Pilots who fly by goggles indoors, in gardens and around people need a small craft that can hit a wall, drop to the floor and take off again. We want a ducted FPV drone, or "whoop": four rotors, each inside a guard ring, with a forward camera that sends live video. No flat surface that it bumps sideways may touch a propeller.

The pilot changes packs many times a session, by hand, with nothing loose to lose. Broken propellers are replaced in the field. Owners also swap electronics, so these must follow the common whoop hole pattern. The craft flies in dry air and waits on the ground with its video on between flights.

It works with existing 2.4 GHz transmitters, 5.8 GHz analogue goggles and the pack below.

| Item | Target or limit |
|---|---|
| Yearly volume | 20,000 |
| Plan size | at most 130 x 130 mm |
| Height, pack fitted | at most 65 mm |
| Flying mass with pack | at most 85 g |
| Pack (given) | two cells, 7.4 V, 550 mAh, 61 x 18 x 14.5 mm, 30 g, XT30 socket on its lead |
| Electronics (given) | holes on a 25.5 mm square |
| Full thrust | at least 3.5 times flying weight |
| Flight time | at least 4 minutes of mixed flying |
| Camera's upward tilt | can be set anywhere from 25 to 40 degrees |
| Push on a ring, the underside or the top | 20 N without lasting damage |
| Fall onto a hard floor, any attitude | 1 m; nothing breaks, pack stays latched |
| Force to fit or remove the pack | at most 40 N |
| Air temperature | 5 to 35 °C |

---

**What the limits ask of each rotor**

At the 85 g limit the craft weighs 0.83 N, so 3.5 times that is 2.9 N, or 0.73 N a rotor. The pack holds 0.55 Ah x 7.4 V = 4.1 Wh. Using 80% of it in 4 minutes allows an average of 49 W.

**1. Four 50 mm propellers on a 60 mm square**

The ideal power for 0.73 N is 9.1 W with a 50 mm propeller and 11.4 W with a 40 mm one. At an assumed overall efficiency of 30%, that is 30 W or 38 W from the pack. The small bought motor I have in mind is rated at 37 W, so 40 mm loses. Propellers of about 57 mm would push the rings to the full 130 mm and leave no gap between them.

I put the motors at ±30 mm, 84.9 mm apart on the diagonal. The rings are 57.8 mm outside, which makes the plan 117.8 mm square. The propellers measure 49.9 mm. They clear the ring by about 2.4 mm, and by 1.7 mm where the outer struts turn up to it.

The motor is a 1202.5 outrunner of 11,000 rpm/V with a plain 1.5 mm shaft. I expect about 0.8 N from each.

**2. Turn the electronics 45 degrees**

With the 25.5 mm square set straight, each hole would lie 17.25 x √2 = 24.4 mm from a motor's axis, inside the propeller's disc. With one corner forward, the holes lie 18.0 mm out on the craft's centre lines, in the gaps between rings. The board's sides curve round the ducts.

One 1.2 mm FR4 board carries the processor, gyro, video overlay, regulators and four speed controllers. It floats on four silicone grommets that keep vibration from the gyro. The screws have shoulders that seat on the frame's bosses, so tightening cannot crush the grommets beyond their set 0.25 mm a lip.

The video transmitter is a bought three-cornered board on the side and rear grommets. The canopy takes the front one.

**3. Pack underneath, between the front and rear bars**

A 61 mm pack on top would cover the camera, the vents and the antenna. Underneath, it reaches just past the 60 mm motor spacing, so its ends can seat under the bars that join the motors. The seats lie 2.6 mm below those bars, which lets the 1.9 mm power leads pass above the pack.

A strap alone would be a loose item. Instead the pack slides in from the tail through a cradle, meets a stop at the front and clicks behind a catch. The bay is 18.8 x 15.7 mm in section and 61.5 mm long.

The catch is 3.5 mm deep. The pack can sink 1.2 mm, and as it rocks on the rear hoop its tail drops 1.2 + 1.2 x 22.7/38.3 = 1.9 mm. The frame must therefore spring 1.6 mm to let it pass. At an estimated 6 N/mm that is about 10 N downward. Two tongues press the pack up against its seats to stop rattling. Four pegs take an optional band.

**4. One frame for rings, motors and pack**

A separate cradle would put a screwed joint in the path of every landing. I keep one piece in polycarbonate, which is stiff enough to make the catch work and springs back after a knock.

- Rings are 4 mm high, 1.7 mm thick at the foot and about 1.3 mm just under the rounded top. The blade tips run within that height, except beside the board, where the rings are cut down to 3.2 mm.
- Slotted webs close the 2.2 mm gaps between rings and pass a blow to the next ring.
- Straight bars, 3.1 x 1.6 mm, join neighbouring motor seats under the rings. Two outer struts a motor climb to the ring.
- The seats are 1.6 mm thick. A 3.5 mm motor screw then enters the 2.2 mm base by 1.9 mm and cannot reach the coils.

**5. Propellers that pull off a plain shaft**

A plain bore 0.05 mm tight on 1.5 mm stretches its wall by 3.3%, which puts it near 60 MPa, about the yield of polycarbonate. I use a 1.8 mm bore with three small ribs, 0.08 mm tight over their tips. The ribs yield and spare the hub.

**6. Camera held inside, canopy free to lift**

If the canopy held the camera, taking it off would disturb the tilt and the wiring. A separate polypropylene mount clamps the camera between two cheeks and also holds the antenna. The tilt runs from 20 degrees, at a rib of the mount, to 44.5 degrees, at the canopy's brow. I set it at 30.

The canopy is polypropylene, 0.9 mm thick, with vents over the transmitter's chips. Its dome is 1.4 mm thick, because at 0.9 mm it might yield under a lasting load of about 10 N, such as in a packed bag. Strength in bending grows with the square of the thickness, so I expect it to bear 10 x (1.4/0.9)² = 24 N. The extra 0.5 mm lies outside, where it takes no room from the camera. Three screws hold it, and a notch open at the bottom lets it lift off past the antenna.

**How each piece is made at 20,000 a year**

- Frame: injection moulded with a stepped parting. Every surface must be seen from above or below, and upright walls need draft.
- Canopy: injection moulded, parted flat under its rim. The vents shut off along the pull.
- Camera mount: injection moulded with a pin from each side for the screw holes. The slanted antenna socket is drilled in a jig.
- Propellers: injection moulded in polycarbonate, one tool for each hand, parted along the blade edges. A ground, fluted pin forms the bore.
- Flight board: eight layers, assembled by machine.
- Bought: motors, camera, transmitter, receiver, antenna, XT30 plug, grommets, screws, foam tape, sleeves and the forked lever for the propellers.

**Order of assembly**

1. Screw the four motors to the frame from below, leads toward the middle.
2. On the bench, fit the grommets and solder the leads of plug, receiver, transmitter and camera to the board.
3. Hold the board 15 mm above its place and solder the motor leads, which have slack for this. Feed the plug and the receiver out through the cradle's notches, then lower the board.
4. Lead the plug under the rear bar and up between the rear rings. Tape the receiver to the cradle's side.
5. Lay the transmitter on its grommets.
6. Screw the camera into its mount, set the mount on top and drive three shoulder screws.
7. Fit the antenna and plug it in.
8. Lower the canopy and drive its three screws.
9. Load the settings and check each motor's direction, then press on the propellers.

**Check against the brief**

| Target | Verdict |
|---|---|
| 20,000 a year | processes chosen for it; not costed |
| Plan 130 mm | met, 117.8 mm |
| Height 65 mm | met, 57 mm from cradle to canopy, not counting the loose power lead |
| Mass 85 g | met, 44 + 30 = 74 g |
| Given pack | met at its nominal size, with 0.5 mm to spare in length; a longer one will not latch, so the buyer must still tell us the tolerance on 61 mm, and the bay be sized to it |
| Existing transmitters and goggles | the 2.4 and 5.8 GHz bands match; pairing to be tested |
| 25.5 mm holes | met, 25.5 x 25.5 mm on the flight board; the transmitter uses three holes of the same square |
| No sideways contact with propellers | met for a flat surface: tips run 3.9 mm inside the ring's outer face; deflection under a hard push to be tested |
| Thrust 3.5 times weight | to be tested; 4 x 0.8 / 0.73 = 4.4 expected |
| Flight 4 minutes | to be tested; needs an average below 49 W |
| Tilt 25 to 40 degrees | met, 20 to 44.5 |
| 20 N pushes | to be tested; I estimate about 40 MPa in the frame against a yield of 62, and that the canopy's dome bears about 24 N |
| 1 m fall | expected to be missed, as the pack may unlatch (see below); whether frame or canopy breaks is still to be worked out, then tested |
| Pack force 40 N | to be tested; 14 to 29 N estimated, but about 50 N for a pack swollen to 15 mm |
| Field change of propellers | to be tested; about 47 N estimated to pull a new one off, hard for fingers; a forked lever to lift it comes in the box; whether it fits the narrow gap under the blades, and spares them, is to be tried |
| 5 to 35 °C | to be tested; see the transmitter below |

Weak spots; any miss or hazard among them stays open until its remedy is proven:

- In a steep tail-first fall from 1 m the pack may unlatch and slide several millimetres, though I expect it to stay in the cradle. The optional band is the remedy, but it is a loose item, which the brief wants to avoid. The fixed catch must give way to a deeper latch that the thumb releases, which also eases a swollen pack; its strength, and its room among the power leads, are to be worked out.
- On the ground the transmitter may run 65 K above the air at full power. It relies on its low-power pit mode and thermal protection. The flight board is set to switch it to pit mode whenever the motors are disarmed. Its edges lie bare beside the canopy and must not burn a finger; their heat in that mode at 35 °C, and how far the picture still reaches, are to be measured.
- Full throttle draws 150 W / 7.4 V = 20 A. The plug is rated at 15 A, and 30 A in bursts, so full throttle is for bursts only. The board's settings must limit their length; how long the plug bears 20 A is to be asked of its maker.
- There is no fuse or switch. Plugging in is the switch. The settings keep the motors off until the pilot arms them by radio, and cut them if a rotor jams or the signal fails.
- Changing the camera's tilt means taking off the canopy.
- The blades are 1.05 mm thick, the least we mould in polycarbonate, and pay for it in drag.

The model that follows still lacks the deeper latch, and leaves out the lever, which is a separate tool. I won't release it before that latch is in and has held in the 1 m fall, and before the transmitter's heat, the limit on full throttle and the lever have passed their trials.

design.py (build123d, millimetres) builds the pieces and their assembly, and ends with product, the parts list, where each made piece names the folder of its shop programs. Its other words: bodies: what moves as one, the first standing still; joins: how the copies of a body hold; joints: a tree, each at 0 in the pose drawn; holds_by: the pair that keeps a setting, or hand, or load; stops: copies that meet at the end of a range; cables: drawn only; order: each copy with the way it comes from, and how far; show: about six seconds of the product at work; yearly: how many are made in a year; spec: the ratings, loads, sizes and flows of such a product.

FILE: design.py
"""Ducted 85 mm FPV quadcopter. The craft's own axes: x across, y to the tail, z up from the motor seats."""
from math import cos, pi, radians, sin, sqrt, tan

from build123d import *


# Frame
ARM = 30  # motors stand at +-ARM
RING_IN, RING_OUT, RING_IN_TOP, RING_OUT_TOP = 27.2, 28.9, 27.5, 28.75  # radii at the ring's foot and top
RING_FOOT, RING_TOP = 7, 11  # heights
DRAFT = 0.8
SEAT_D, SEAT_T, CLIP_HOLE = 12, 1.6, 3
STRUT_W, STRUT_RISE, STRUT_KNEE, KNEE_Z = 3.1, 7, 26, 4.8  # an outer strut climbs between these radii, and turns up to the ring beyond the blades
POST_FLARE = 8  # degrees a side, from a bar up to the ring
WEB_TOP, WEB_END, SLOT_START, SLOT_END = 10.7, 37.9, 24.6, 36.7
END_SHIFT = 0.7  # the front and rear bridges lie further out
CANOPY_SCREW = 23  # from the middle
BOSS_D, BOSS_FOOT, PILOT = 3.4, 4.5, 1.2
RELIEF_R, RELIEF_Z = 21, 10.2  # the rings are lowered under the board
LUG = [(7.7, 48.2), (7.7, 51), (9, 52.8), (12.2, 54.6), (14.2, 53.4)]
PEG_AT, PEG_ANGLE, PEG_L, PEG_Z, PEG_W = (10.1, 11.3), 40, 5.2, -6, 1.1
PEG_FOOT = PEG_Z - 4  # a peg deepens toward its root

# Cradle for a 2S 550 mAh pack of 61 x 18 x 14.5, which slides in from the tail
PACK_L, PACK_W, PACK_H = 61.5, 18.8, 15.7
PACK_TOP = -4.2  # the pack's seat, low enough for the power leads to pass between it and the rear bar
FLOOR = PACK_TOP - PACK_H
CRADLE_T, CRADLE_END, CRADLE_TOP, WELL = 1.6, 11.5, RING_FOOT + 0.4, 9  # wall; half its length; its top; half the length of its open well
HOOP_IN, HOOP_OUT, HOOP_T, ARCH_Z, SIDE_TOP = 6.8, 8.8, 2.2, -6.5, 3.5
RAIL_NOTCH = [(4.5, -1), (7.2, CRADLE_TOP)]
TONGUE = [(HOOP_IN + 0.6, 0, 1.4), (-4.6, 2.2, 1.1), (-5.6, 2, 1.1)]  # y, rise, thickness: the crest presses 1 mm into the pack
TONGUE_X, TONGUE_W = 4.6, 3.8
TAB_W, TAB_T, STOP_H = 5.8, 1.8, 6  # a stop under the front bar and a catch under the rear one
CATCH_H = 3.5  # deeper than the pack's tail can drop: the rings must spring for it to pass
SEAT_RAMP = 1.5  # leads the pack's nose down onto the front seat

# Flight board, on the 25.5 mm whoop pattern with one corner forward
HOLES, BOARD_HOLE, BOARD_Z, BOARD_T = 25.5, 3, 10.9, 1.2
BOARD_SCREW = HOLES / sqrt(2)
BOARD_R, BOARD_BAY = 20.8, 28.7  # radius over the corners; radius of each side about its motor
PHASE_PITCH, PHASE_EDGE = 5.5, 12.35  # holes for a motor's leads, along the side that faces it
POWER_HOLES = [(13.5, 9.25), (9.25, 13.5)]  # plus and minus
WIRE_ROW = [(6.7, 13.65), (7.8, 13.9), (8.9, 14.2), (10, 14.6)]  # holes for a module's wires, beside a corner
GROMMET_D, GROMMET_LIP, GROMMET_TOP, SQUEEZE = 4.4, 1.4, 2, 0.25  # the lower and upper lip as fitted, and what each gives
SHOULDER_D, SHOULDER_HOLE, GRIP = 2, 2.2, 3.5  # the board's screws seat their shoulders on the bosses
VIDEO_Z, VIDEO_T, VIDEO_FRONT = BOARD_Z + BOARD_T + GROMMET_TOP, 0.8, -2.6  # the transmitter lies on the side and rear grommets
RIM = VIDEO_Z + VIDEO_T  # canopy and camera mount stand at this height
STACK = RIM - BOARD_Z + GROMMET_LIP

# Motor 1202.5, with three M1.4 on a 6.6 mm circle
BELL_D, BELL_FOOT, BELL_RIM, BELL_TOP = 15, 2.5, 6, 7.5
SHAFT_D, SHAFT_TOP = 1.5, 12
BASE_D, BASE_T, TUBE_D, STATOR_D, MOTOR_PCD = 10.5, 2.2, 4, 12, 6.6
SLEEVE_END, SLEEVE_Z = 13.5, 1.1
SCREW_D, CLEAR_D = 1.4, 1.6

# Propeller
HUB_D, HUB_H = 7, SHAFT_TOP - BELL_TOP + 0.5  # its top, where the sprue is cut off, stands clear of the length that grips
HUB_BORE, HUB_MOUTH = 1.8, 3  # moulded on a ground and fluted pin, and countersunk from below
RIBS, RIB_R, RIB_TIGHT = 3, 0.2, 0.08  # crush ribs in the bore, so much tight on the plain shaft's diameter: they yield and spare the hub
PITCH, BLADE_Z, CAMBER = 38, 2.2, 0.05
BLADE_T = 1.05
NOSE_L, BEVEL_L, BLADE_EDGE = 0.4, 1, 0.3  # a round leading edge, as a share of the thickness, and a trailing edge bevelled to a land
BLADE = [  # radius, leading edge, trailing edge, share of the pitch, thickening at the root. The middles lie level, so the blade's pull doesn't bend it.
    (2, 2.5, -2.6, 0.08, 1.5), (4.5, 3.2, -3.5, 0.24, 0.6), (7.5, 4.0, -4.4, 0.5, 0.15), (11, 4.3, -4.6, 0.72, 0),
    (14.5, 4.1, -4.0, 0.9, 0), (18, 3.6, -2.7, 1, 0), (21.5, 2.8, -1.9, 1, 0), (24.9, 1.5, -1.8, 1, 0)]

# Canopy, heights
WALL, DOME_WALL = 0.9, 1.4  # the dome takes the push from above
DOME_TOP, DOME_PEAK, DOME_NOSE, DOME_BACK, DOME_HALF, TAIL = 34.9, -2, -15.5, 6.9, 10.4, 15.4
BACK_PLAN = [(9.2, -3), (11.2, 3), (10.4, 7.2), (7.2, 10.2), (3.4, 12.2), (0, 14.4)]
BACK_RIDGE, SHOULDER = 26.4, 22.2
WING = [(6, -7.6, -5, 5.3, 23.4), (16.5, -5.7, -3, 4.8, 20.2), (23.6, -3.1, -1.7, 3.5, 17.7)]  # x, front foot, crease, back, top
VENT = [(2.1, 8.8), (2.3, 5.9), (6.6, 3.7), (8.4, 0.6), (9.2, -2), (9.7, 4.4), (7.4, 8)]
GILLS, GILL_ANGLE = [(17.2, 0.6), (14.4, -0.5)], -21
FOOT_D, FOOT_T = 4.6, 1
TILT, LENS_AT, LENS_D, WINDOW, WINDOW_R = 30, (0, -10.2, 26.9), 10.6, (12, 12.8), 5.5
AERIAL_AT, AERIAL_ANGLE, AERIAL_BASE, AERIAL_L = (0, 14.4, 23.2), 40, 4.4, 15.3

# Camera, its mount and the receiver
CAMERA_W, CAMERA_L, PIVOT = 10, 12.5, 9.5
MOUNT_W, CHEEK_T = 3.7, 1.1
TILT_LOW, TILT_HIGH = 20, 44.5  # the camera's heel meets the mount's rib, its lens the canopy's brow
STEM_D, STEM_L, SOCKET_D, SOCKET_Y = 3, 5.5, 2.9, (9.4, 15.6)  # the antenna's soft stem is tight in a socket of the mount
SOCKET_CORE = (13.2, 3.6)  # place and depth of the pocket under it
NOTCH_W = AERIAL_BASE + 0.5  # the canopy's tail straddles that socket
COAX_AT = (7.6, 3.6)
TAPE_T, MODULE_T, RECEIVER_W, RECEIVER_Z = 0.8, 0.8, 10, -1.5

LENS = Plane(LENS_AT, x_dir=(1, 0, 0), z_dir=(0, -cos(radians(TILT)), sin(radians(TILT))))
AERIAL = Plane(AERIAL_AT, x_dir=(1, 0, 0), z_dir=(0, cos(radians(AERIAL_ANGLE)), sin(radians(AERIAL_ANGLE))))
PEG = Plane((*PEG_AT, 0)).rotated((0, 0, PEG_ANGLE))
PIVOT_AT = LENS.from_local_coords((0, 0, -PIVOT))
HEEL = PIVOT_AT + Vector(0, CAMERA_L - PIVOT, 1 - CAMERA_W / 2).rotate(Axis.X, -TILT_LOW)
CHEEK = Plane(PIVOT_AT, z_dir=(1, 0, 0))
QUARTERS = [Rot(0, 0, 90 * k) for k in range(4)]
UP, DOWN = (Align.CENTER, Align.CENTER, Align.MIN), (Align.CENTER, Align.CENTER, Align.MAX)


def flared(width, foot, top, angle, middle=0):
    """A section that is width wide at its foot and opens upward by angle a side."""
    more = (top - foot) * tan(radians(angle))
    return [(middle - width / 2, foot), (middle + width / 2, foot), (middle + width / 2 + more, top), (middle - width / 2 - more, top)]


def strut_line(lift):
    """The underside of an outer strut from the motor's axis to the ring, raised by lift."""
    knee = [(r - 0.4 * lift, z) for r, z in ((STRUT_KNEE, KNEE_Z), (RING_IN + 0.1, RING_FOOT))]
    return [(r, z + lift) for r, z in ((0, -SEAT_T), (STRUT_RISE, -SEAT_T), *knee, (RING_IN + 0.6, RING_FOOT))]


def both_sides(half):
    """An outline that is symmetric about its upright axis."""
    return [*half, *[(-x, z) for x, z in half[::-1]]]


SIDE_POST = flared(STRUT_W, 0, RING_TOP, POST_FLARE)
TAB_PROUD = PACK_L / 2 + TAB_T - ARM - STRUT_W / 2  # stop and catch stand out from their bars, and the posts with them
END_POST = flared(STRUT_W + TAB_PROUD, 0, RING_TOP, POST_FLARE - 2, TAB_PROUD / 2)
PEG_SECTION = flared(PEG_W - 0.1, PEG_FOOT, RING_TOP, DRAFT)
SIDE_NOTCH = [(HOOP_IN - 0.6, SIDE_TOP), (HOOP_IN, CRADLE_TOP)]


def make_duct():
    """The ring, seat and two outer struts of the motor at +x, +y, about its axis."""
    with BuildPart() as duct:
        with BuildSketch() as plan:
            Circle(RING_OUT)
            Circle(RING_IN + 0.2, mode=Mode.SUBTRACT)
            Circle(SEAT_D / 2)
            with PolarLocations(RING_OUT / 2, 2, 0, 180):
                Rectangle(RING_IN, STRUT_W)
            corners = plan.vertices().filter_by(lambda v: abs(min(abs(v.X), abs(v.Y)) - STRUT_W / 2) < 0.01)
            fillet(corners.filter_by(lambda v: max(v.X, v.Y) > SEAT_D), 1.8)
            fillet(corners.filter_by(lambda v: max(v.X, v.Y) < SEAT_D), 4)
        extrude(amount=RING_TOP, both=True)
        with BuildSketch(Plane.XZ):
            Polygon(*strut_line(0), *strut_line(SEAT_T)[::-1], align=None)
        revolve(axis=Axis.Z, mode=Mode.INTERSECT)
        with BuildSketch(Plane.XZ) as wall:
            Polygon((RING_IN, RING_FOOT), (RING_OUT, RING_FOOT), (RING_OUT_TOP, RING_TOP), (RING_IN_TOP, RING_TOP), align=None)
            fillet(wall.vertices().group_by(Axis.Y)[-1], 0.45)
        revolve(axis=Axis.Z)
        for way in (0, 90):  # a waisted crown on each strut
            for r, width, high in ((STRUT_RISE + 2, 2.6, 0.1), (17.5, 1.8, 0.5), (STRUT_KNEE - 1, 2.6, 0.1)):
                knee_r, knee_z = strut_line(SEAT_T)[2]
                top = (r - STRUT_RISE) / (knee_r - STRUT_RISE) * knee_z
                with BuildSketch(Plane.YZ.rotated((0, 0, way)).offset(r)):
                    Polygon((-1.5, top - 0.2), (1.5, top - 0.2), (width / 2, top + high), (-width / 2, top + high), align=None)
            loft()
    return duct.part


def make_bar(post):
    """The bar between two motors at x = -ARM and ARM, with its post and gusset under each ring."""
    with BuildPart() as bar:
        with BuildSketch(Plane.XZ):
            Polygon((ARM - RING_OUT - 0.2, 0), (ARM - RING_IN + 0.4, 0), (ARM - RING_IN + 0.2, RING_FOOT + 0.4), (ARM - RING_OUT - 0.05, RING_FOOT + 0.4), align=None)
        revolve(axis=Axis((ARM, 0, 0), (0, 0, 1)))
        with BuildSketch(Plane.YZ):
            Polygon(*post, align=None)
        extrude(amount=ARM, mode=Mode.INTERSECT)
        for x, top, width in ((2.2, RING_FOOT + 1.4, 2.6), (4.4, 5.2, 2.4), (8, 2, 1.9), (13, 0.2, 2.2)):
            with BuildSketch(Plane.YZ.offset(x)):
                Polygon((-1.45, 0), (1.45, 0), (width / 2, top), (-width / 2, top), align=None)
        loft()
        Box(ARM - SEAT_D / 2 + 1, STRUT_W, SEAT_T, align=(Align.MIN, Align.CENTER, Align.MAX))
        mirror(about=Plane.YZ)
    return bar.part


def make_web(shift, boss_top):
    """The slotted web between two rings, along +y, with a boss for the board and one for the canopy."""
    with BuildPart() as web:
        with BuildSketch(Plane.XY.offset(RING_FOOT)):
            with Locations((0, CANOPY_SCREW - 0.6)):
                Rectangle(9, WEB_END + shift - CANOPY_SCREW + 3, align=(Align.CENTER, Align.MIN))
            with Locations((0, WEB_END + shift + 3.2)):
                Circle(3.2, mode=Mode.SUBTRACT)
            with Locations((0, (SLOT_START + SLOT_END + shift) / 2)):
                SlotOverall(SLOT_END + shift - SLOT_START, 3.3, rotation=90, mode=Mode.SUBTRACT)
        extrude(amount=WEB_TOP - RING_FOOT, taper=DRAFT)
        with Locations((0, BOARD_SCREW, RING_FOOT)):  # ribs that tie the board's boss to rings and web
            Box(9, 1.2, 2, align=UP)
            Box(1, CANOPY_SCREW - BOARD_SCREW, 2, align=(Align.CENTER, Align.MIN, Align.MIN))
        with Locations((-ARM, ARM), (ARM, ARM)):
            Cylinder(RING_IN_TOP + 0.6, RING_TOP, align=UP, mode=Mode.SUBTRACT)
        for y, top in ((BOARD_SCREW, BOARD_Z - GROMMET_LIP), (CANOPY_SCREW, boss_top)):
            with Locations((0, y, RING_FOOT)):
                Cone(BOSS_D / 2, BOSS_D / 2 - 0.1, top - RING_FOOT, align=UP)
        with Locations((0, BOARD_SCREW, RING_FOOT)):
            Cone(BOSS_D / 2 - 0.1, BOSS_D / 2, RING_FOOT - BOSS_FOOT, align=DOWN)
        with Locations((0, BOARD_SCREW), (0, CANOPY_SCREW)):
            Cylinder(PILOT / 2, 2 * RIM, align=UP, mode=Mode.SUBTRACT)
    return web.part


def make_tab(high, ramp=0):
    """A seat for one end of the pack under a bar, with a lip that stands high beyond it and a ramp that leads onto it."""
    end = PACK_L / 2
    with BuildPart() as tab:
        with BuildSketch(Plane.YZ) as side:
            Polygon((ARM - 1.4, 0), (ARM - 1.3, PACK_TOP), (end, PACK_TOP), (end + 0.1, PACK_TOP - high), (end + TAB_T - 0.6, PACK_TOP - high),
                    (end + TAB_T - 0.15, PACK_TOP - high + 0.6), (end + TAB_T, 0), align=None)
            if ramp:
                chamfer(side.vertices().sort_by(Axis.X)[1], ramp)
        extrude(amount=TAB_W, both=True)
        with BuildSketch(Plane.XZ):
            Polygon(*flared(TAB_W, PACK_TOP - STOP_H, 0, DRAFT), align=None)
        extrude(amount=PACK_L, both=True, mode=Mode.INTERSECT)
    return tab.part


def make_cradle():
    """A box that hangs from all four rings, on two hoops. Two tongues press the pack up against its end rails; the pilot may hook a band on the pegs."""
    side, foot = PACK_W / 2, FLOOR - HOOP_T
    with BuildPart() as cradle:
        with BuildSketch(Plane.XY.offset(foot)) as plan:
            Rectangle(PACK_W + 2 * CRADLE_T, 2 * CRADLE_END)
            chamfer(plan.vertices(), 1.2)  # out of the ducts
        extrude(amount=CRADLE_TOP - foot, taper=-DRAFT)
        with BuildSketch(Plane.XY.offset(FLOOR)):
            Rectangle(PACK_W, 2 * WELL)
        extrude(amount=ARM, taper=-DRAFT, mode=Mode.SUBTRACT)
        with BuildSketch(Plane.YZ):  # tapered legs, and a way for the motors' leads
            Polygon(*both_sides([(3, ARCH_Z), (HOOP_IN, FLOOR), (HOOP_IN + 0.1, foot), (HOOP_OUT, foot), (HOOP_OUT + 0.1, FLOOR - 0.4), (CRADLE_END + 0.6, PEG_FOOT),
                                 (CRADLE_END + 0.6, CRADLE_TOP), *SIDE_NOTCH[::-1]]), align=None)
        extrude(amount=ARM, both=True, mode=Mode.INTERSECT)
        with BuildSketch(Plane.XZ):
            Polygon(*both_sides(RAIL_NOTCH), align=None)
        extrude(amount=ARM, both=True, mode=Mode.SUBTRACT)
        with BuildSketch(Plane.XY.offset(PACK_TOP)):  # flared mouths
            Polygon(*both_sides([(side - 0.1, WELL + 0.1), (side + 0.7, CRADLE_END + 0.7)]), align=None)
            mirror(about=Plane.XZ)
        extrude(amount=-ARM, taper=-DRAFT, mode=Mode.SUBTRACT)
        with BuildSketch(Plane.YZ):  # lead-ins on both rails and the rear hoop
            with Locations((CRADLE_END + 0.3, PACK_TOP), (-WELL - 0.2, PACK_TOP)):
                Polygon((-2.1, -0.1), (0.1, -0.1), (0.1, 1.9), align=None)
            with Locations((WELL, FLOOR)):
                Polygon((-1.3, 0.05), (0.1, -0.75), (0.1, 0.05), align=None)
        extrude(amount=side - 0.15, both=True, mode=Mode.SUBTRACT)
        with BuildSketch(Plane.YZ.offset(TONGUE_X)):
            Polygon(*[(y, FLOOR + rise) for y, rise, _ in TONGUE], *[(y, FLOOR + rise - t) for y, rise, t in TONGUE[::-1]], align=None)
        tongue = extrude(amount=TONGUE_W, dir=(1, 0, 0))
        with BuildPart(mode=Mode.PRIVATE) as peg:
            with BuildSketch(Plane.XZ):
                Polygon((-0.2, PEG_FOOT), (1.3, PEG_FOOT), (PEG_L, PEG_Z - PEG_W), (PEG_L, PEG_Z), (1.8, PEG_Z), (1.6, CRADLE_TOP + 0.2), (-0.45, CRADLE_TOP + 0.2), align=None)
            extrude(amount=2, both=True)
            with BuildSketch(Plane.YZ):
                Polygon(*PEG_SECTION, align=None)
            extrude(amount=ARM, both=True, mode=Mode.INTERSECT)
        for part in (PEG * peg.part, (PEG * peg.part).mirror(Plane.XZ), tongue):
            add([part, part.mirror(Plane.YZ)])
    return cradle.part


def make_frame():
    duct, bars = make_duct(), [make_bar(END_POST), make_bar(SIDE_POST)]
    webs = [make_web(END_SHIFT, WEB_TOP + 0.2), make_web(0, RIM)]
    with BuildPart() as frame:
        for turn in QUARTERS:
            add(turn * Pos(ARM, ARM) * duct)
        with Locations((0, 0, RELIEF_Z)):
            Cone(RELIEF_R, RELIEF_R + 0.3, 2, align=UP, mode=Mode.SUBTRACT)
        for k, turn in enumerate(QUARTERS):
            add([turn * Pos(0, ARM) * bars[k % 2], turn * webs[k % 2]])
        add([make_cradle(), make_tab(CATCH_H), QUARTERS[2] * make_tab(STOP_H, SEAT_RAMP)])
        with BuildSketch(Plane.XY.offset(RING_FOOT)) as lugs:
            Polygon(*LUG, align=None)
            fillet(lugs.vertices().sort_by(Axis.Y)[1:], 0.6)
            with Locations((9.9, 51.5)):
                SlotOverall(3.2, 1, rotation=46, mode=Mode.SUBTRACT)
            with Locations((ARM, ARM)):
                Circle(RING_OUT - 0.4, mode=Mode.SUBTRACT)
            mirror(about=Plane.YZ)
        extrude(amount=2)
        with Locations((0, -WEB_END - END_SHIFT + 0.4, RING_FOOT)):  # pip on the front bridge
            Cone(0.9, 0.8, WEB_TOP - RING_FOOT, align=UP)
        with Locations(*MOTORS):
            Cylinder(CLIP_HOLE / 2, 2 * SEAT_D, mode=Mode.SUBTRACT)
            with PolarLocations(MOTOR_PCD / 2, 3):
                Cylinder(CLEAR_D / 2, 2 * SEAT_D, mode=Mode.SUBTRACT)
    return frame.part

def canopy_body(inset):
    """The canopy as a solid, standing in by inset from its outer faces; with any inset, the dome stands in by DOME_WALL."""
    with BuildPart() as body:
        with BuildSketch(Plane.XY.offset(RIM)) as plan:  # the back, which frames the vents
            with BuildLine():
                side = Spline(*[(x - inset * x / 9.5, y - inset * (y - 5.7) / 7.3) for x, y in BACK_PLAN])
                Line(side @ 0, (0, (side @ 0).Y))
                mirror(about=Plane.YZ)
            make_face()
        with BuildSketch(Plane.XY.offset(BACK_RIDGE + 1)):
            add(plan.sketch_local.scale(0.92))
        loft()
        with BuildSketch(Plane.XZ):
            with BuildLine():
                ThreePointArc((-12, SHOULDER - inset), (0, BACK_RIDGE - inset), (12, SHOULDER - inset))
                Polyline((-12, SHOULDER - inset), (-12, RIM), (12, RIM), (12, SHOULDER - inset))
            make_face()
        extrude(amount=ARM, both=True, mode=Mode.INTERSECT)
        for x, front, crease, back, top in WING:
            with BuildSketch(Plane.YZ.offset(x)) as section:
                Polygon((front + 1.1 * inset, RIM), (back - inset, RIM), (back - 0.4 - inset, top - 0.4 - 1.1 * inset), (crease + 0.7 * inset, top - 1.1 * inset), align=None)
                fillet(section.vertices().sort_by(Axis.Y)[2:], 1.2 - inset)
        wing = loft(mode=Mode.PRIVATE)
        if inset:
            wing = split(wing, Plane.YZ.offset(BOARD_SCREW + 2.15), Keep.BOTTOM, mode=Mode.PRIVATE)
        add([wing, wing.mirror(Plane.YZ)])
        dome_inset = inset and DOME_WALL
        for high in (0, 0.17, 0.34, 0.5, 0.64, 0.76, 0.86, 0.935, 0.983):  # a dome that runs out in a ridged spine
            full, fuller = (sqrt(1 - high**n) * (1 - 0.04 * high) for n in (2.9, 4.2))
            half, nose, back = ((size - dome_inset) * full for size in (DOME_HALF, DOME_PEAK - DOME_NOSE, DOME_BACK - DOME_PEAK))
            spine = (TAIL - DOME_PEAK - 2.2 * inset) * fuller - back
            side = [(half * cos(radians(t)), (back - nose) / 2 + (back + nose) / 2 * sin(radians(t))) for t in (-45, 0, 42)]
            side += [((3.6 - 0.9 * inset) * full, back + 0.1 * spine), ((2.2 - 0.9 * inset) * full, back + 0.6 * spine), (0.25 * full, back + spine)]
            with BuildSketch(Plane((0, DOME_PEAK, RIM + high * (DOME_TOP - RIM - dome_inset)))):
                with BuildLine():
                    add(Edge.make_spline([*[(-x, y) for x, y in side[::-1]], (0, -nose), *side], parameters=[-4.9, -4.3, -3.7, -2.9, -2, -1, 0, 1, 2, 2.9, 3.7, 4.3, 4.9]))
                    Line(side[-1], (-side[-1][0], side[-1][1]))
                make_face()
        levels, body.pending_faces = body.pending_faces, []
        loft([*levels, Vertex(0, DOME_PEAK, DOME_TOP - dome_inset)])
    return body.part


def under_aerial(width, start):
    """A round-topped wedge along the antenna's axis, from start inward, that reaches down past the canopy's rim."""
    with BuildPart() as wedge:
        with BuildSketch(AERIAL.offset(start)):
            Circle(width / 2)
            Polygon(*flared(width, 0, 16, 1), align=None)
        extrude(amount=-10 - start)
    return wedge.part

def make_canopy():
    with BuildPart() as canopy:
        add(canopy_body(0))
        with BuildSketch(Plane.XY.offset(RIM)) as nose:
            Polygon((-5.4, -11), (0, -BOARD_SCREW - 5.6), (5.4, -11), align=None)
            fillet(nose.vertices().sort_by(Axis.Y)[0], FOOT_D / 2)
        extrude(amount=FOOT_T, taper=2)
        with Locations((0, -BOARD_SCREW, RIM)):  # a pad that reaches down to the front grommet
            Cylinder(GROMMET_D / 2, VIDEO_T, align=DOWN)
        with BuildSketch(Plane.XY.offset(RIM)):
            with GridLocations(2 * CANOPY_SCREW, 0, 2, 1):
                Circle(FOOT_D / 2 - 0.3)
        extrude(amount=FOOT_T)
        add(canopy_body(WALL), mode=Mode.SUBTRACT)
        add(under_aerial(NOTCH_W, 4), mode=Mode.SUBTRACT)  # open below, so that the canopy lifts off the antenna
        with BuildSketch(Plane.XY.offset(RIM + 3)) as vents:
            Polygon(*VENT, align=None)
            fillet(vents.vertices().filter_by(lambda v: 3 < v.X and v.Y > 0), 4)
            fillet(vents.vertices().filter_by(lambda v: v.X < 3), 0.8)
            fillet(vents.vertices().sort_by(Axis.Y)[0], 0.3)
            with Locations(*GILLS):
                SlotOverall(4.4, 1, rotation=GILL_ANGLE)
            mirror(about=Plane.YZ)
        extrude(amount=20, mode=Mode.SUBTRACT)
        with BuildSketch(LENS.offset(-4)):
            RectangleRounded(*WINDOW, WINDOW_R)
        extrude(amount=12, mode=Mode.SUBTRACT)
        with Locations((-CANOPY_SCREW, 0, RIM + FOOT_T), (CANOPY_SCREW, 0, RIM + FOOT_T)):
            Cone(2.05, 2.3, 5, align=UP, mode=Mode.SUBTRACT)
        for x, y, d in ((-CANOPY_SCREW, 0, CLEAR_D), (CANOPY_SCREW, 0, CLEAR_D), (0, -BOARD_SCREW, SHOULDER_HOLE)):
            with Locations((x, y, VIDEO_Z)):
                Cone(d / 2, d / 2 + 0.05, VIDEO_T + FOOT_T, align=UP, mode=Mode.SUBTRACT)
    return canopy.part


def blade_line(row, side=0):
    """A blade's section from its leading to its trailing edge: its cambered middle, or with side 1 its back and with -1 its face."""
    r, lead, trail, pitch, thicker = row
    chord, slope = lead - trail, pitch * PITCH / (2 * pi * r)
    thick = (BLADE_T + thicker) * sqrt(1 + slope**2)
    nose = NOSE_L * thick
    stations = (0, 0), (nose, thick), ((chord + nose - BEVEL_L) / 2, thick), (chord - BEVEL_L, thick), (chord, BLADE_EDGE + thicker)
    return [(lead - s, BLADE_Z + slope * (chord / 2 - s) + 4 * CAMBER * s * (1 - s / chord) + side * t / 2) for s, t in stations]


def hub_bore():
    """The section of a propeller's bore, with its ribs."""
    with BuildSketch() as bore:
        Circle(HUB_BORE / 2)
        with PolarLocations((SHAFT_D - RIB_TIGHT) / 2 + RIB_R, RIBS):
            Circle(RIB_R, mode=Mode.SUBTRACT)
    return bore.sketch


def make_propeller(hand):
    """Hand 1 turns anticlockwise as seen from above, hand -1 clockwise."""
    with BuildPart() as propeller:
        for row in BLADE:
            back, face = ([(hand * y, z) for y, z in blade_line(row, side)] for side in (1, -1))
            with BuildSketch(Plane.YZ.offset(row[0])):
                with BuildLine():
                    ThreePointArc(face[1], back[0], back[1])
                    Spline(*back[1:4])
                    Polyline(*back[3:], face[4], face[3])
                    Spline(*face[3:0:-1])
                make_face()
        add(loft().rotate(Axis.Z, 180))
        with BuildSketch(Plane.XZ):
            Polygon((HUB_MOUTH / 2, 0), (HUB_D / 2 - 0.05, 0), (HUB_D / 2, 3.2), (HUB_D / 2 - 0.5, HUB_H), (0, HUB_H), (0, HUB_MOUTH), align=None)
        revolve(axis=Axis.Z)
        extrude(hub_bore(), HUB_H, mode=Mode.SUBTRACT)
        with BuildSketch(Plane.XY.offset(HUB_H)):  # four pockets, shallow for their thin walls
            Circle(2.45)
            Circle(1.45, mode=Mode.SUBTRACT)
            with PolarLocations(0, 2, 30, 180):
                Rectangle(HUB_D, 0.8, mode=Mode.SUBTRACT)
        extrude(amount=-0.5, mode=Mode.SUBTRACT)
    return propeller.part


def make_motor_base():
    with BuildPart() as base:
        Cylinder(BASE_D / 2, BASE_T, align=UP)
        Cylinder(TUBE_D / 2, BELL_RIM, align=UP)
        with BuildSketch(Plane.YZ.offset(BASE_D / 2 - 0.6)):  # sleeve over the three leads
            with Locations((0, SLEEVE_Z + 0.1)):
                SlotOverall(4.8, 2)
        with BuildSketch(Plane.YZ.offset(SLEEVE_END)):
            with Locations((0, SLEEVE_Z)):
                SlotOverall(3.8, 1.6)
        loft()
        Cylinder(SHAFT_D / 2 + 0.02, BELL_RIM, align=UP, mode=Mode.SUBTRACT)
        with PolarLocations(MOTOR_PCD / 2, 3):
            Cylinder(SCREW_D / 2, BASE_T, align=UP, mode=Mode.SUBTRACT)
    return base.part


def make_motor_stator():
    with BuildPart() as stator:
        with BuildSketch(Plane.XY.offset(BELL_FOOT + 0.4)):
            Circle(STATOR_D / 2)
            with PolarLocations(STATOR_D / 2, 9, 20):
                Rectangle(6, 0.6, mode=Mode.SUBTRACT)
        extrude(amount=2.5)
        with BuildSketch(Plane.XY.offset(BELL_FOOT)):  # nine coils
            with PolarLocations(4.2, 9):
                RectangleRounded(2.2, 2, 0.6)
        extrude(amount=3.3)
        Cylinder(TUBE_D / 2, BELL_RIM, align=UP, mode=Mode.SUBTRACT)
    return stator.part


def make_motor_bell():
    with BuildPart() as bell:
        with BuildSketch(Plane.XY.offset(BELL_RIM)) as star:  # four slotted spokes
            Circle(3.6)
            with PolarLocations(5.2, 4):
                Trapezoid(5.6, 4.6, 69, rotation=-90)
            with PolarLocations(5.3, 4):
                SlotOverall(2.9, 1.5, mode=Mode.SUBTRACT)
        extrude(amount=BELL_TOP - BELL_RIM)
        with BuildSketch(Plane.XZ):
            Polygon((0, BELL_RIM), (BELL_D / 2, BELL_RIM), (BELL_D / 2, BELL_RIM + 0.4), (HUB_D / 2, BELL_TOP), (0, BELL_TOP), align=None)
        revolve(axis=Axis.Z, mode=Mode.INTERSECT)
        with BuildSketch(Plane.XY.offset(BELL_FOOT)):  # steel ring with twelve magnets
            Circle(BELL_D / 2)
            Circle(BELL_D / 2 - 0.6, mode=Mode.SUBTRACT)
        extrude(amount=BELL_RIM - BELL_FOOT)
        with BuildSketch(Plane.XY.offset(BELL_FOOT + 0.2)):
            with PolarLocations(STATOR_D / 2 + 0.6, 12, 15):
                Rectangle(0.8, 2.3)
        extrude(amount=2.9)
        with Locations((0, 0, -0.1)):
            Cylinder(SHAFT_D / 2, SHAFT_TOP + 0.1, align=UP)
            Cylinder(1.2, 0.5, align=DOWN)  # retaining clip
        chamfer(bell.edges().sort_by(Axis.Z)[-1], 0.1)
    return bell.part


def make_screw(length, head, washer=0, shoulder=0):
    """A cross-head screw of 1.4 mm; its head bears on z = 0."""
    with BuildPart() as screw:
        Cylinder(head / 2, 1.1 if washer else 0.7, align=UP)
        fillet(screw.edges().sort_by(Axis.Z)[-1], 0.4)
        with BuildSketch(Plane.XY.offset(1.1 if washer else 0.7)):
            Rectangle(1.6, 0.4)
            Rectangle(0.4, 1.6)
        extrude(amount=-0.5, mode=Mode.SUBTRACT)
        if washer:
            Cylinder(washer / 2, 0.35, align=UP)
        if shoulder:
            Cylinder(SHOULDER_D / 2, shoulder, align=DOWN)
        Cylinder(SCREW_D / 2, shoulder + length, align=DOWN)
    return screw.part


def board_plan(bay, hole):
    """In its own axes the holes lie square, and each side faces a motor."""
    with BuildSketch() as plan:
        Circle(BOARD_R)
        with PolarLocations(ARM * sqrt(2), 4):
            Circle(bay, mode=Mode.SUBTRACT)
        fillet(plan.vertices(), 2)
        with GridLocations(HOLES, HOLES, 2, 2):
            Circle(hole / 2, mode=Mode.SUBTRACT)
    return plan.sketch


def make_board():
    with BuildPart() as board:
        extrude(board_plan(BOARD_BAY, BOARD_HOLE), BOARD_T)
    return board.part


def make_transmitter():
    """A three-cornered board for the whoop pattern. Its copper spreads the heat to the edges of the rear ducts, and its chips lie under the vents."""
    with BuildPart() as video:
        extrude(board_plan(BOARD_BAY + 0.6, SHOULDER_HOLE).rotate(Axis.Z, 45), VIDEO_T)
        split(bisect_by=Plane((0, VIDEO_FRONT, 0), z_dir=(0, 1, 0)))
        with Locations((-5.6, 5.6, VIDEO_T)):
            Box(4.6, 4.6, 1.2, rotation=(0, 0, 45), align=UP)
        with Locations(Pos(5, 7.2, VIDEO_T) * Rot(0, 0, -20)):
            with GridLocations(1.1, 1.8, 4, 2):
                Box(0.7, 1.3, 0.6, align=UP)
        with Locations((*COAX_AT, VIDEO_T)):  # U.FL socket
            Cylinder(1, 1.3, align=UP)
    return video.part


def make_grommet():
    with BuildPart() as grommet:
        Cylinder(BOARD_HOLE / 2, BOARD_T, align=UP)
        Cylinder(GROMMET_D / 2, GROMMET_LIP + SQUEEZE, align=DOWN)
        with Locations((0, 0, BOARD_T)):
            Cylinder(GROMMET_D / 2, GROMMET_TOP + SQUEEZE, align=UP)
        fillet(grommet.edges().filter_by(GeomType.CIRCLE).group_by(SortBy.RADIUS)[-1], 0.3)
        Cylinder(SHOULDER_D / 2, 2 * STACK, mode=Mode.SUBTRACT)
    return grommet.part


def make_mount(drilled=True):
    """A three-legged bridge over the board, with two cheeks that clamp the camera, a rib that stops it and a socket for the antenna."""
    with BuildPart() as mount:
        with BuildSketch(Plane.YZ.offset(CAMERA_W / 2)):
            with Locations((PIVOT_AT.Y, PIVOT_AT.Z)):
                Circle(2.1)
            with Locations((-1.2, RIM + FOOT_T / 2)):
                Rectangle(6.4, FOOT_T)
            make_hull()
        extrude(amount=2 * CHEEK_T, both=True)
        with BuildSketch(Plane.XZ):  # drafted on both faces
            with Locations(((CAMERA_W + CHEEK_T) / 2, PIVOT_AT.Z)):
                Trapezoid(CHEEK_T + 0.16, 2 * (PIVOT_AT.Z - RIM), 89.4)
        extrude(amount=CAMERA_W, both=True, mode=Mode.INTERSECT)
        with Locations(CHEEK):
            Cylinder(CLEAR_D / 2, 2 * CAMERA_W, mode=Mode.SUBTRACT)
        mirror(about=Plane.YZ)
        with BuildSketch(Plane.XY.offset(RIM)):
            SlotCenterToCenter(2 * BOARD_SCREW, MOUNT_W)
            SlotCenterPoint((0, BOARD_SCREW / 2), (0, BOARD_SCREW), MOUNT_W)
            with PolarLocations(BOARD_SCREW, 3, 0, 270):
                Circle(SHOULDER_HOLE / 2, mode=Mode.SUBTRACT)
        extrude(amount=FOOT_T)
        with BuildSketch(Plane(HEEL)):
            Rectangle(CAMERA_W + CHEEK_T / 2, 2.2, align=(Align.CENTER, Align.MIN))
        extrude(amount=HEEL.Z - RIM - FOOT_T, dir=(0, 0, -1), taper=-DRAFT)
        with BuildSketch(Plane.YZ):  # the rear leg thickens toward the rib
            Polygon((1, RIM + FOOT_T), (BOARD_SCREW - 2, RIM + FOOT_T), (1, HEEL.Z), align=None)
        extrude(amount=MOUNT_W / 2, both=True)
        with BuildPart():
            with BuildSketch(Plane((0, SOCKET_Y[0], RIM))):
                Rectangle(2 * AERIAL_BASE, SOCKET_Y[1] - SOCKET_Y[0], align=(Align.CENTER, Align.MIN))
            extrude(amount=12, taper=DRAFT)
            add(under_aerial(AERIAL_BASE, 0), mode=Mode.INTERSECT)
            if drilled:
                with Locations(AERIAL):
                    Cylinder(SOCKET_D / 2, 2 * STEM_L, align=DOWN, mode=Mode.SUBTRACT)
        with Locations((0, SOCKET_CORE[0], RIM)):
            Cone(1.3, 1.1, SOCKET_CORE[1], align=UP, mode=Mode.SUBTRACT)
    return mount.part


def make_camera():
    """The lens looks along +z from z = 0."""
    with BuildPart() as camera:
        Cylinder(LENS_D / 2, 2.5, align=DOWN)
        chamfer(camera.edges().sort_by(Axis.Z)[-1], 0.4)
        Cone(2.8, 3.6, 0.6, align=DOWN, mode=Mode.SUBTRACT)
        with Locations((0, 0, -2)):
            Cylinder(4, 6, align=DOWN)
        with Locations((0, 0, -4)):
            Sphere(3.9)  # front glass
        with BuildSketch(Plane.XY.offset(-CAMERA_L)):  # holder and sensor board
            RectangleRounded(CAMERA_W, CAMERA_W, 1.5)
        extrude(amount=5)
        with Locations(Plane.YZ.offset(CAMERA_W / 2), Plane.YZ.offset(-CAMERA_W / 2)):
            with Locations((0, -PIVOT)):
                Cylinder(SCREW_D / 2, 6, mode=Mode.SUBTRACT)
    return camera.part


def make_aerial():
    """Its shoulder seats on the mouth of the mount's socket."""
    with BuildPart() as aerial:
        with BuildSketch(Plane.XZ):
            Polygon((0, -STEM_L), (STEM_D / 2 - 0.3, -STEM_L), (STEM_D / 2, 0.5 - STEM_L), (STEM_D / 2, 0), (AERIAL_BASE / 2, 0), (AERIAL_BASE / 2, 3), (1.35, 5),
                    (1.35, AERIAL_L), (0.9, AERIAL_L), (0.9, AERIAL_L - 1), (0, AERIAL_L - 1), align=None)
        revolve(axis=Axis.Z)
    return aerial.part


def make_plug():
    """XT30 male plug; its mouth looks along +z, its solder cups stand out below z = 0."""
    with BuildPart() as plug:
        with BuildSketch() as outline:
            Rectangle(10.2, 5.2)
            chamfer(outline.vertices().group_by(Axis.X)[-1], 1.4)
            fillet(outline.vertices(), 0.5)
        extrude(amount=11)
        with BuildSketch(Plane.XY.offset(11)):
            offset(outline.sketch, amount=-0.45)
        extrude(amount=-6, mode=Mode.SUBTRACT)
        with BuildSketch(Plane.XZ):  # the heel is narrowed for the fingers, and notched between the cups
            Polygon(*both_sides([(0.7, 1.6), (0.7, 0), (4.2, 0), (4.2, 2.4), (5.1, 4), (5.1, 11)]), align=None)
        extrude(amount=3, both=True, mode=Mode.INTERSECT)
        with Locations((-2.5, 0, 0), (2.5, 0, 0)):
            Cylinder(1, 5, align=UP, mode=Mode.SUBTRACT)
    return plug.part


def make_pin():
    with BuildPart() as pin:
        Cylinder(1, 13, align=UP)
        fillet(pin.edges().sort_by(Axis.Z)[-1], 0.6)
        with Locations((0, 0, 9.7)):
            Box(3, 0.25, 4, align=UP, mode=Mode.SUBTRACT)
            Box(0.25, 3, 4, align=UP, mode=Mode.SUBTRACT)
    return pin.part


def make_sleeve():
    """Shrunk over a solder cup and the end of its lead."""
    with BuildPart() as sleeve:
        Cylinder(1.4, SLEEVE_L, align=DOWN)
        Cylinder(0.97, SLEEVE_L, align=DOWN, mode=Mode.SUBTRACT)
    return sleeve.part


def make_receiver():
    with BuildPart() as receiver:
        Box(RECEIVER_W, RECEIVER_W, MODULE_T, align=UP)
        with Locations((0, -0.5, MODULE_T)):
            Box(8, 5, 1, align=UP)
        with Locations((0, 3.7, MODULE_T)):  # chip antenna
            Box(3.2, 1.6, 1.2, align=UP)
    return receiver.part


def make_tape():
    with BuildPart() as tape:
        Box(9, 9, TAPE_T, align=UP)
    return tape.part


POSE = Pos(0, 0, ARM + RING_OUT) * Rot(90, 0, 0)
MOTORS = [turn * Pos(ARM, ARM) * Rot(0, 0, 225) for turn in QUARTERS]  # rear right, rear left, front left, front right
SHAFTS = [Pos(motor.position) for motor in MOTORS]
BELLS, BLADES = (45, 15, 75, 5), (3, 15.5, 6.5, 12)
BOARD = Pos(0, 0, BOARD_Z) * Rot(0, 0, 45)
PLUG, CUP, SLEEVE_L = Pos(0.9, 39, 19) * Rot(-18, -6, 0) * Rot(0, 0, 20), 2.7, 5
RECEIVER = Pos(PACK_W / 2 + CRADLE_T, 0, FLOOR - HOOP_T) * Rot(0, DRAFT, 0) * Pos(0, 0, RECEIVER_Z - FLOOR + HOOP_T) * Plane.YZ.location  # on the cradle's outer side

if __name__ == "__main__":
    base, stator, bell, grommet, pin, sleeve = make_motor_base(), make_motor_stator(), make_motor_bell(), make_grommet(), make_pin(), make_sleeve()
    left, right = make_propeller(1), make_propeller(-1)
    short, canopy_screw = make_screw(3.5, 2.5), make_screw(5, 2.4, 3.7)
    board_screw = make_screw(GRIP, 2.4, 3.7, STACK + FOOT_T)
    assembly = Compound(children=[
        POSE * make_frame(),  # Frame-1
        POSE * make_canopy(),  # Canopy-1
        POSE * make_mount(),  # Camera mount-1
        POSE * BOARD * make_board(),  # Flight board-1
        *[POSE * SHAFTS[k] * Pos(0, 0, BELL_TOP) * Rot(0, 0, BLADES[k]) * right for k in (0, 2)],  # Propeller CW
        *[POSE * SHAFTS[k] * Pos(0, 0, BELL_TOP) * Rot(0, 0, BLADES[k]) * left for k in (1, 3)],  # Propeller CCW
        *[POSE * motor * base for motor in MOTORS],  # Motor base
        *[POSE * motor * stator for motor in MOTORS],  # Motor stator
        *[POSE * shaft * Rot(0, 0, angle) * bell for shaft, angle in zip(SHAFTS, BELLS)],  # Motor bell
        *[POSE * motor * Rot(0, 0, 120 * k) * Pos(MOTOR_PCD / 2, 0, -SEAT_T) * Rot(180, 0, 0) * short for motor in MOTORS for k in range(3)],  # Motor screw
        *[POSE * turn * Pos(0, BOARD_SCREW, BOARD_Z) * grommet for turn in QUARTERS],  # Grommet
        *[POSE * QUARTERS[k] * Pos(0, BOARD_SCREW, RIM + FOOT_T) * board_screw for k in (0, 1, 3)],  # Board screw
        *[POSE * QUARTERS[k] * Pos(0, CANOPY_SCREW, RIM + FOOT_T) * canopy_screw for k in (1, 3)],  # Canopy screw
        POSE * Pos(0, -BOARD_SCREW, RIM + FOOT_T) * Rot(0, 0, 45) * board_screw,  # Nose screw-1
        POSE * LENS.location * make_camera(),  # Camera-1
        *[POSE * Pos(PIVOT_AT) * Rot(0, 90 * side, 0) * Pos(0, 0, CAMERA_W / 2 + CHEEK_T) * short for side in (-1, 1)],  # Camera screw
        POSE * AERIAL.location * make_aerial(),  # Antenna-1
        POSE * PLUG * make_plug(),  # Power plug-1
        *[POSE * PLUG * Pos(x, 0, -CUP) * pin for x in (-2.5, 2.5)],  # Plug pin
        *[POSE * PLUG * Pos(x, 0) * sleeve for x in (-2.5, 2.5)],  # Plug sleeve
        POSE * Pos(0, 0, VIDEO_Z) * make_transmitter(),  # Video transmitter-1
        POSE * RECEIVER * make_tape(),  # Foam tape-1
        POSE * RECEIVER * Pos(0, 0, TAPE_T) * make_receiver(),  # Receiver-1
    ])


def point(*p):
    return list((POSE * Pos(*p)).position)


def way(*p):
    return list(Vector(*p).rotate(Axis.X, 90))


def wire(d, colour, *path, end="frame"):
    """A lead that runs smoothly through points of the craft."""
    path, on = [Vector(p) for p in path], ["frame"] * (len(path) - 1) + [end]
    heads = [(b - a).normalized() for a, b in zip([path[0], *path], [*path[1:], path[-1]])]
    return {"d": d, "finish": f"{colour} plastic", "through": [[body, point(p), way(head)] for body, p, head in zip(on, path, heads)]}


def hole(place, turn=0, z=0):
    """One of the board's holes, z above its underside."""
    return (BOARD * Rot(0, 0, turn) * Pos(*place, z)).position


leads = []
LIFT = 15  # each motor lead hangs in a loop, so that the board can be held this far above its bosses for soldering and service
LOOPS = ([(18.3, 4.6, -1), (17.4, 3.6, -5), (15.6, 4.2, -5), (15.2, 5, 0), (13.8, 5, 6)],
         [(16.8, 4, 3.8), (11, 4, 4.8), (8, 3.6, 3), (7.9, 4.8, -1.6), (8, 7.2, -0.6), (8.3, 7.9, 6)],
         [(17.6, 2.6, 3), (11, 2.6, 4.8), (7, 2, 3.4), (6, 3.6, -1.6), (5.7, 6.6, -0.6), (5.2, 10.5, 6)])

for motor, spread in zip(SHAFTS, (2, 3, 1, 2.2)):  # three phases from each motor, slack, and in under the rings
    sx, sy = motor.position.X / ARM, motor.position.Y / ARM
    for k, loop in enumerate(LOOPS):
        start = (MOTORS[0] * Pos(SLEEVE_END, 1.1 * (k - 1), SLEEVE_Z)).position
        path = [start, start - (0.7, 0.8, 0), (18.4 + k, 15, 1.4), (18.2 + k * spread, 7.5, 2.4), *loop, *(hole((PHASE_EDGE, (k - 1) * PHASE_PITCH), z=z) for z in (-1.2, 0.5))]
        leads.append(wire(0.9, "black", *[(sx * x, sy * y, z) for x, y, z in path]))
# The power lead lies slack between the rear bar and the pack. Like all such craft this one has no fuse or switch; the board watches the pack's voltage.
UNDER_BAR = -SEAT_T - 1.1
for x, colour, land, slack in ((-2.5, "red", POWER_HOLES[0], [(-1, 38.6, 12.4), (-0.9, 40.4, 10), (-0.8, 40.3, 6.4), (0.6, 37.4, 2.8), (4, 33.2, -2), (5, 30, UNDER_BAR), (6.2, 24, -1.8), (5.4, 18.8, 3)]),
                               (2.5, "black", POWER_HOLES[1], [(2.8, 40, 12.4), (1.6, 41.4, 10.2), (1.8, 41.3, 6.4), (4.2, 38, 3), (7.7, 33.2, -2), (9.4, 30, UNDER_BAR), (10.6, 24, -2), (7, 18.4, 0.6), (0, 14.6, 3)])):
    leads.append(wire(1.9, colour, *[(PLUG * Pos(x, 0, z)).position for z in (0.3 - CUP, -SLEEVE_L)], *slack, hole(land, z=-3), hole(land, z=0)))
for k, colour in enumerate(("yellow", "black", "red")):  # camera, with a loop of slack for its tilt and for lifting it off
    land = hole(WIRE_ROW[k], 180, 0.5)
    leads.append(wire(0.6, colour, land, land + (-0.2, 0.5, 1.5), (6.2 - 0.7 * k, -10, 13.9), (7 - 0.7 * k, -5 - 0.5 * k, 14), (3, -5.2 - 0.7 * k, 14.3), (1.5 - k, -9, 15.2), (1 - k, -6.5, 16.2),
                      LENS.from_local_coords((1 - k, -CAMERA_W / 2, 2.5 - CAMERA_L)), end="camera"))
for k, colour in enumerate(("white", "yellow", "black", "red")):  # transmitter and receiver, each with a loop of slack
    land = hole(WIRE_ROW[k], 90, 0.5)
    leads.append(wire(0.6, colour, land, land + (0.4, 0, 1.6), (-11, -6.6 + 0.7 * k, 13.9), (-5, -9 + 0.7 * k, 14), (-0.8 - 0.8 * k, -6.6 + 0.3 * k, 14), (-2.5 - 1.1 * k, -3.8, 13.8), (-2.5 - 1.1 * k, VIDEO_FRONT + 0.6, VIDEO_Z)))
    land, y = hole(WIRE_ROW[k], 270, 0.5), 1.2 - 0.8 * k
    leads.append(wire(0.6, colour, land, land + (-0.3, -0.3, -1.5), (13.8 + 0.4 * k, y, 8), (15.2, y, 1), (15.8, y, -8), (14.4, y, -10.5), (13.4, y, -8), (RECEIVER * Pos(y, -4.3, TAPE_T + MODULE_T)).position))
leads.append(wire(0.8, "grey", (*COAX_AT, RIM + 1.3), (5.6, 3.8, RIM + 2.1), (1.9, 5.3, RIM + 2.7), (0.4, 7.4, RIM + 3.1), *(AERIAL.from_local_coords((0, 0, z - STEM_L)) for z in (-1.2, 0))))  # the antenna's coax


def bought(name, material, finish, grams, **more):
    return {"bought": name, "material": material, "finish": finish, "grams": grams, **more}


def thread(male, pitch, start, end):
    return {"male": male, "d": SCREW_D, "pitch": pitch, "from": start, "to": end}

def screw(length, pitch, shoulder=0):
    name = f"cross-head screw M1.4 x {length} with nylon locking patch" if pitch > 0 else f"washer-head screw for plastics 1.4 x {length}"
    name += f", shoulder {SHOULDER_D} x {shoulder:g}" if shoulder else ""
    return bought(name, "steel", "nickel", 0.03 + 0.012 * length + 0.025 * shoulder, threads=[thread(True, pitch, [0, 0, -shoulder], [0, 0, -shoulder - length])])


def copies(name, *numbers):
    return [f"{name}-{n}" for n in numbers]


MOTOR = "brushless outrunner motor 1202.5, 11000 KV, 7.4 V 37 W, plain ground shaft 1.5, 60 mm leads"
XT30 = "XT30 male plug 15 A, 30 A in bursts"
ROTORS = {"rear right": "Propeller CW-1", "rear left": "Propeller CCW-1", "front left": "Propeller CW-2", "front right": "Propeller CCW-2"}
ABOVE, BELOW = way(0, 0, 1), way(0, 0, -1)


def spin(angle):
    return {name: angle * (1 if "CCW" in propeller else -1) for name, propeller in ROTORS.items()}


product = {
    "name": "Ducted 85 mm FPV quadcopter",
    "yearly": 20000,
    "pieces": {
        "Frame": {"folder": "frame", "material": "PC", "finish": "#7d7f81 plastic"},
        "Canopy": {"folder": "canopy", "material": "PP", "finish": "#474b4d plastic"},
        "Camera mount": {"folder": "mount", "material": "PP", "finish": "#2c2e30 plastic"},
        "Flight board": {"folder": "board", "material": "FR4", "finish": "black plastic"},
        "Propeller CW": {"folder": "propeller_cw", "material": "PC", "finish": "clear"},
        "Propeller CCW": {"folder": "propeller_ccw", "material": "PC", "finish": "clear"},
        "Motor base": bought(MOTOR, "aluminium 7075", "black anodised", 0.8,
                             threads=[thread(False, 0.3, list(p.position), list(p.position + (0, 0, BASE_T))) for p in PolarLocations(MOTOR_PCD / 2, 3)]),
        "Motor stator": bought(MOTOR, "copper on silicon steel", "copper", 1.6),
        "Motor bell": bought(MOTOR, "aluminium and steel", "stainless steel", 1.7),
        "Motor screw": screw(3.5, 0.3),
        "Camera screw": screw(3.5, 0.3),
        "Board screw": screw(GRIP, -0.45, STACK + FOOT_T),
        "Canopy screw": screw(5, -0.45),
        "Nose screw": screw(GRIP, -0.45, STACK + FOOT_T),
        "Grommet": bought("damping grommet M2 x 5 for a 3 mm hole in a 1.2 mm board", "silicone", "black rubber", 0.05),
        "Camera": bought("micro video camera 10 x 10 with two M1.4 brass inserts, 5 V 0.55 W", "ABS", "black plastic", 1.8,
                         threads=[thread(False, 0.3, [side * CAMERA_W / 2, 0, -PIVOT], [side * (CAMERA_W / 2 - 3), 0, -PIVOT]) for side in (-1, 1)]),
        "Antenna": bought("sleeved dipole antenna 5.8 GHz on coax with U.FL plug", "TPE", "black rubber", 0.5),
        "Power plug": bought(XT30, "PA6", "black plastic", 0.5),
        "Plug pin": bought(XT30, "brass", "gold", 0.3),
        "Plug sleeve": bought("heat-shrink sleeve 3.2 to 1.6 x 5", "LDPE", "black rubber", 0.02),
        "Foam tape": bought("double-sided foam tape pad 9 x 9 x 0.8", "foam", "black rubber", 0.02),
        "Video transmitter": bought("video transmitter for the 25.5 whoop pattern, 5.8 GHz, 5 V 1.6 W, with pit mode and thermal protection", "FR4", "#2f3a38 plastic", 1.5),
        "Receiver": bought("receiver module 10 x 10, 2.4 GHz with chip antenna, 5 V 0.3 W", "FR4", "blue plastic", 0.5)},
    "bodies": {"frame": ["Frame-1"], "camera": ["Camera-1", *copies("Camera screw", 1, 2)],
               **{name: [f"Motor bell-{n}", propeller] for n, (name, propeller) in enumerate(ROTORS.items(), 1)}},
    "joins": [*[[propeller, f"Motor bell-{n}", "press"] for n, propeller in enumerate(ROTORS.values(), 1)],
              *[[grommet, "Flight board-1", "snap"] for grommet in copies("Grommet", 1, 2, 3, 4)],
              *[[f"Plug sleeve-{n}", f"Plug pin-{n}", "press"] for n in (1, 2)],
              ["Foam tape-1", "Frame-1", "glue"], ["Receiver-1", "Foam tape-1", "glue"], ["Antenna-1", "Camera mount-1", "press"]],
    "joints": [*[{"name": name, "type": "hinge", "on": "frame", "moves": name, "at": point(shaft.position), "axis": ABOVE} for name, shaft in zip(ROTORS, SHAFTS)],
               {"name": "tilt", "type": "hinge", "on": "frame", "moves": "camera", "at": point(PIVOT_AT), "axis": [-1, 0, 0],
                "range": [TILT_LOW - TILT, TILT_HIGH - TILT], "holds_by": ["Camera screw-1", "Camera mount-1"]}],
    "stops": [{"joint": "tilt", "at": TILT_LOW - TILT, "between": ["Camera-1", "Camera mount-1"]}, {"joint": "tilt", "at": TILT_HIGH - TILT, "between": ["Camera-1", "Canopy-1"]}],
    "cables": leads,
    "order": [
        {"put": ["Frame-1"]},
        *[{"put": [f"Motor base-{n}", f"Motor stator-{n}", f"Motor bell-{n}"], "from": ABOVE, "travel": 20} for n in (1, 2, 3, 4)],
        {"put": copies("Motor screw", *range(1, 13)), "from": BELOW, "travel": 20},
        # The leads of plug, receiver, transmitter and camera are soldered to the board on the bench, and each part hangs on them until its step.
        {"group": "board", "steps": [{"put": ["Flight board-1"]}, {"put": copies("Grommet", 1, 2, 3, 4), "from": ABOVE, "travel": 6}]},
        {"put": ["@board"], "from": ABOVE, "travel": LIFT},  # held at this height, it takes the motors' leads from below, soldered from above
        {"group": "plug", "steps": [{"put": ["Power plug-1", *copies("Plug pin", 1, 2)]}, {"put": copies("Plug sleeve", 1, 2), "from": way(-Plane(PLUG).z_dir), "travel": 6}]},
        {"put": ["@plug"], "from": ABOVE, "travel": 5},  # fed out over the cradle's rear rail, under the rear bar and up between the rings
        {"put": ["Foam tape-1"], "from": [1, 0, 0], "travel": 10},
        {"put": ["Receiver-1"], "from": [1, 0, 0], "travel": 10},
        {"put": ["Video transmitter-1"], "from": ABOVE, "travel": 8},
        {"group": "camera", "steps": [{"put": ["Camera mount-1"]}, {"put": ["Camera-1"], "from": ABOVE, "travel": 15},
                                      {"put": ["Camera screw-1"], "from": [-1, 0, 0], "travel": 18}, {"put": ["Camera screw-2"], "from": [1, 0, 0], "travel": 18}]},
        {"put": ["@camera"], "from": ABOVE, "travel": 10},
        {"put": copies("Board screw", 1, 2, 3), "from": ABOVE, "travel": 30},
        {"put": ["Antenna-1"], "from": way(AERIAL.z_dir), "travel": 25},  # plug first, which is then pressed on the transmitter
        {"put": ["Canopy-1"], "from": ABOVE, "travel": 25},
        {"put": ["Nose screw-1", *copies("Canopy screw", 1, 2)], "from": ABOVE, "travel": 30},
        {"put": list(ROTORS.values()), "from": ABOVE, "travel": 15}],
    "show": [{"light": True, "seconds": 1}, {"move": spin(360), "seconds": 1.5}, {"move": spin(3240), "seconds": 3.5, "steady": True}],
    "spec": {"size": [118, None, 118], "grams": 44, "volts": 7.4, "watts": 150, "mates": [["Flight board-1", "holes 25.5"]],
             "loads": [{"on": "Motor base-1", "newtons": 0.8, "way": ABOVE}, {"on": "Canopy-1", "newtons": 20, "way": BELOW, "at": point(0, DOME_PEAK, DOME_TOP)},
                       {"on": "Frame-1", "newtons": 20, "way": way(-1, -1, 0), "at": point(50.4, 50.4, 9)},
                       {"on": "Frame-1", "newtons": 20, "way": way(0, -1, 0), "at": point(PACK_W / 2 + 0.6, HOOP_OUT, FLOOR)},
                       {"on": "Frame-1", "newtons": 15, "way": way(0, -1, 0), "at": point(0, -PACK_L / 2, PACK_TOP - STOP_H / 2)},
                       {"on": "Frame-1", "newtons": 30, "way": way(0, 1, 0), "at": point(0, PACK_L / 2, PACK_TOP - CATCH_H / 2)},
                       {"on": "Camera-1", "newtons": 2, "way": way(0, -1, 0)}]},
}
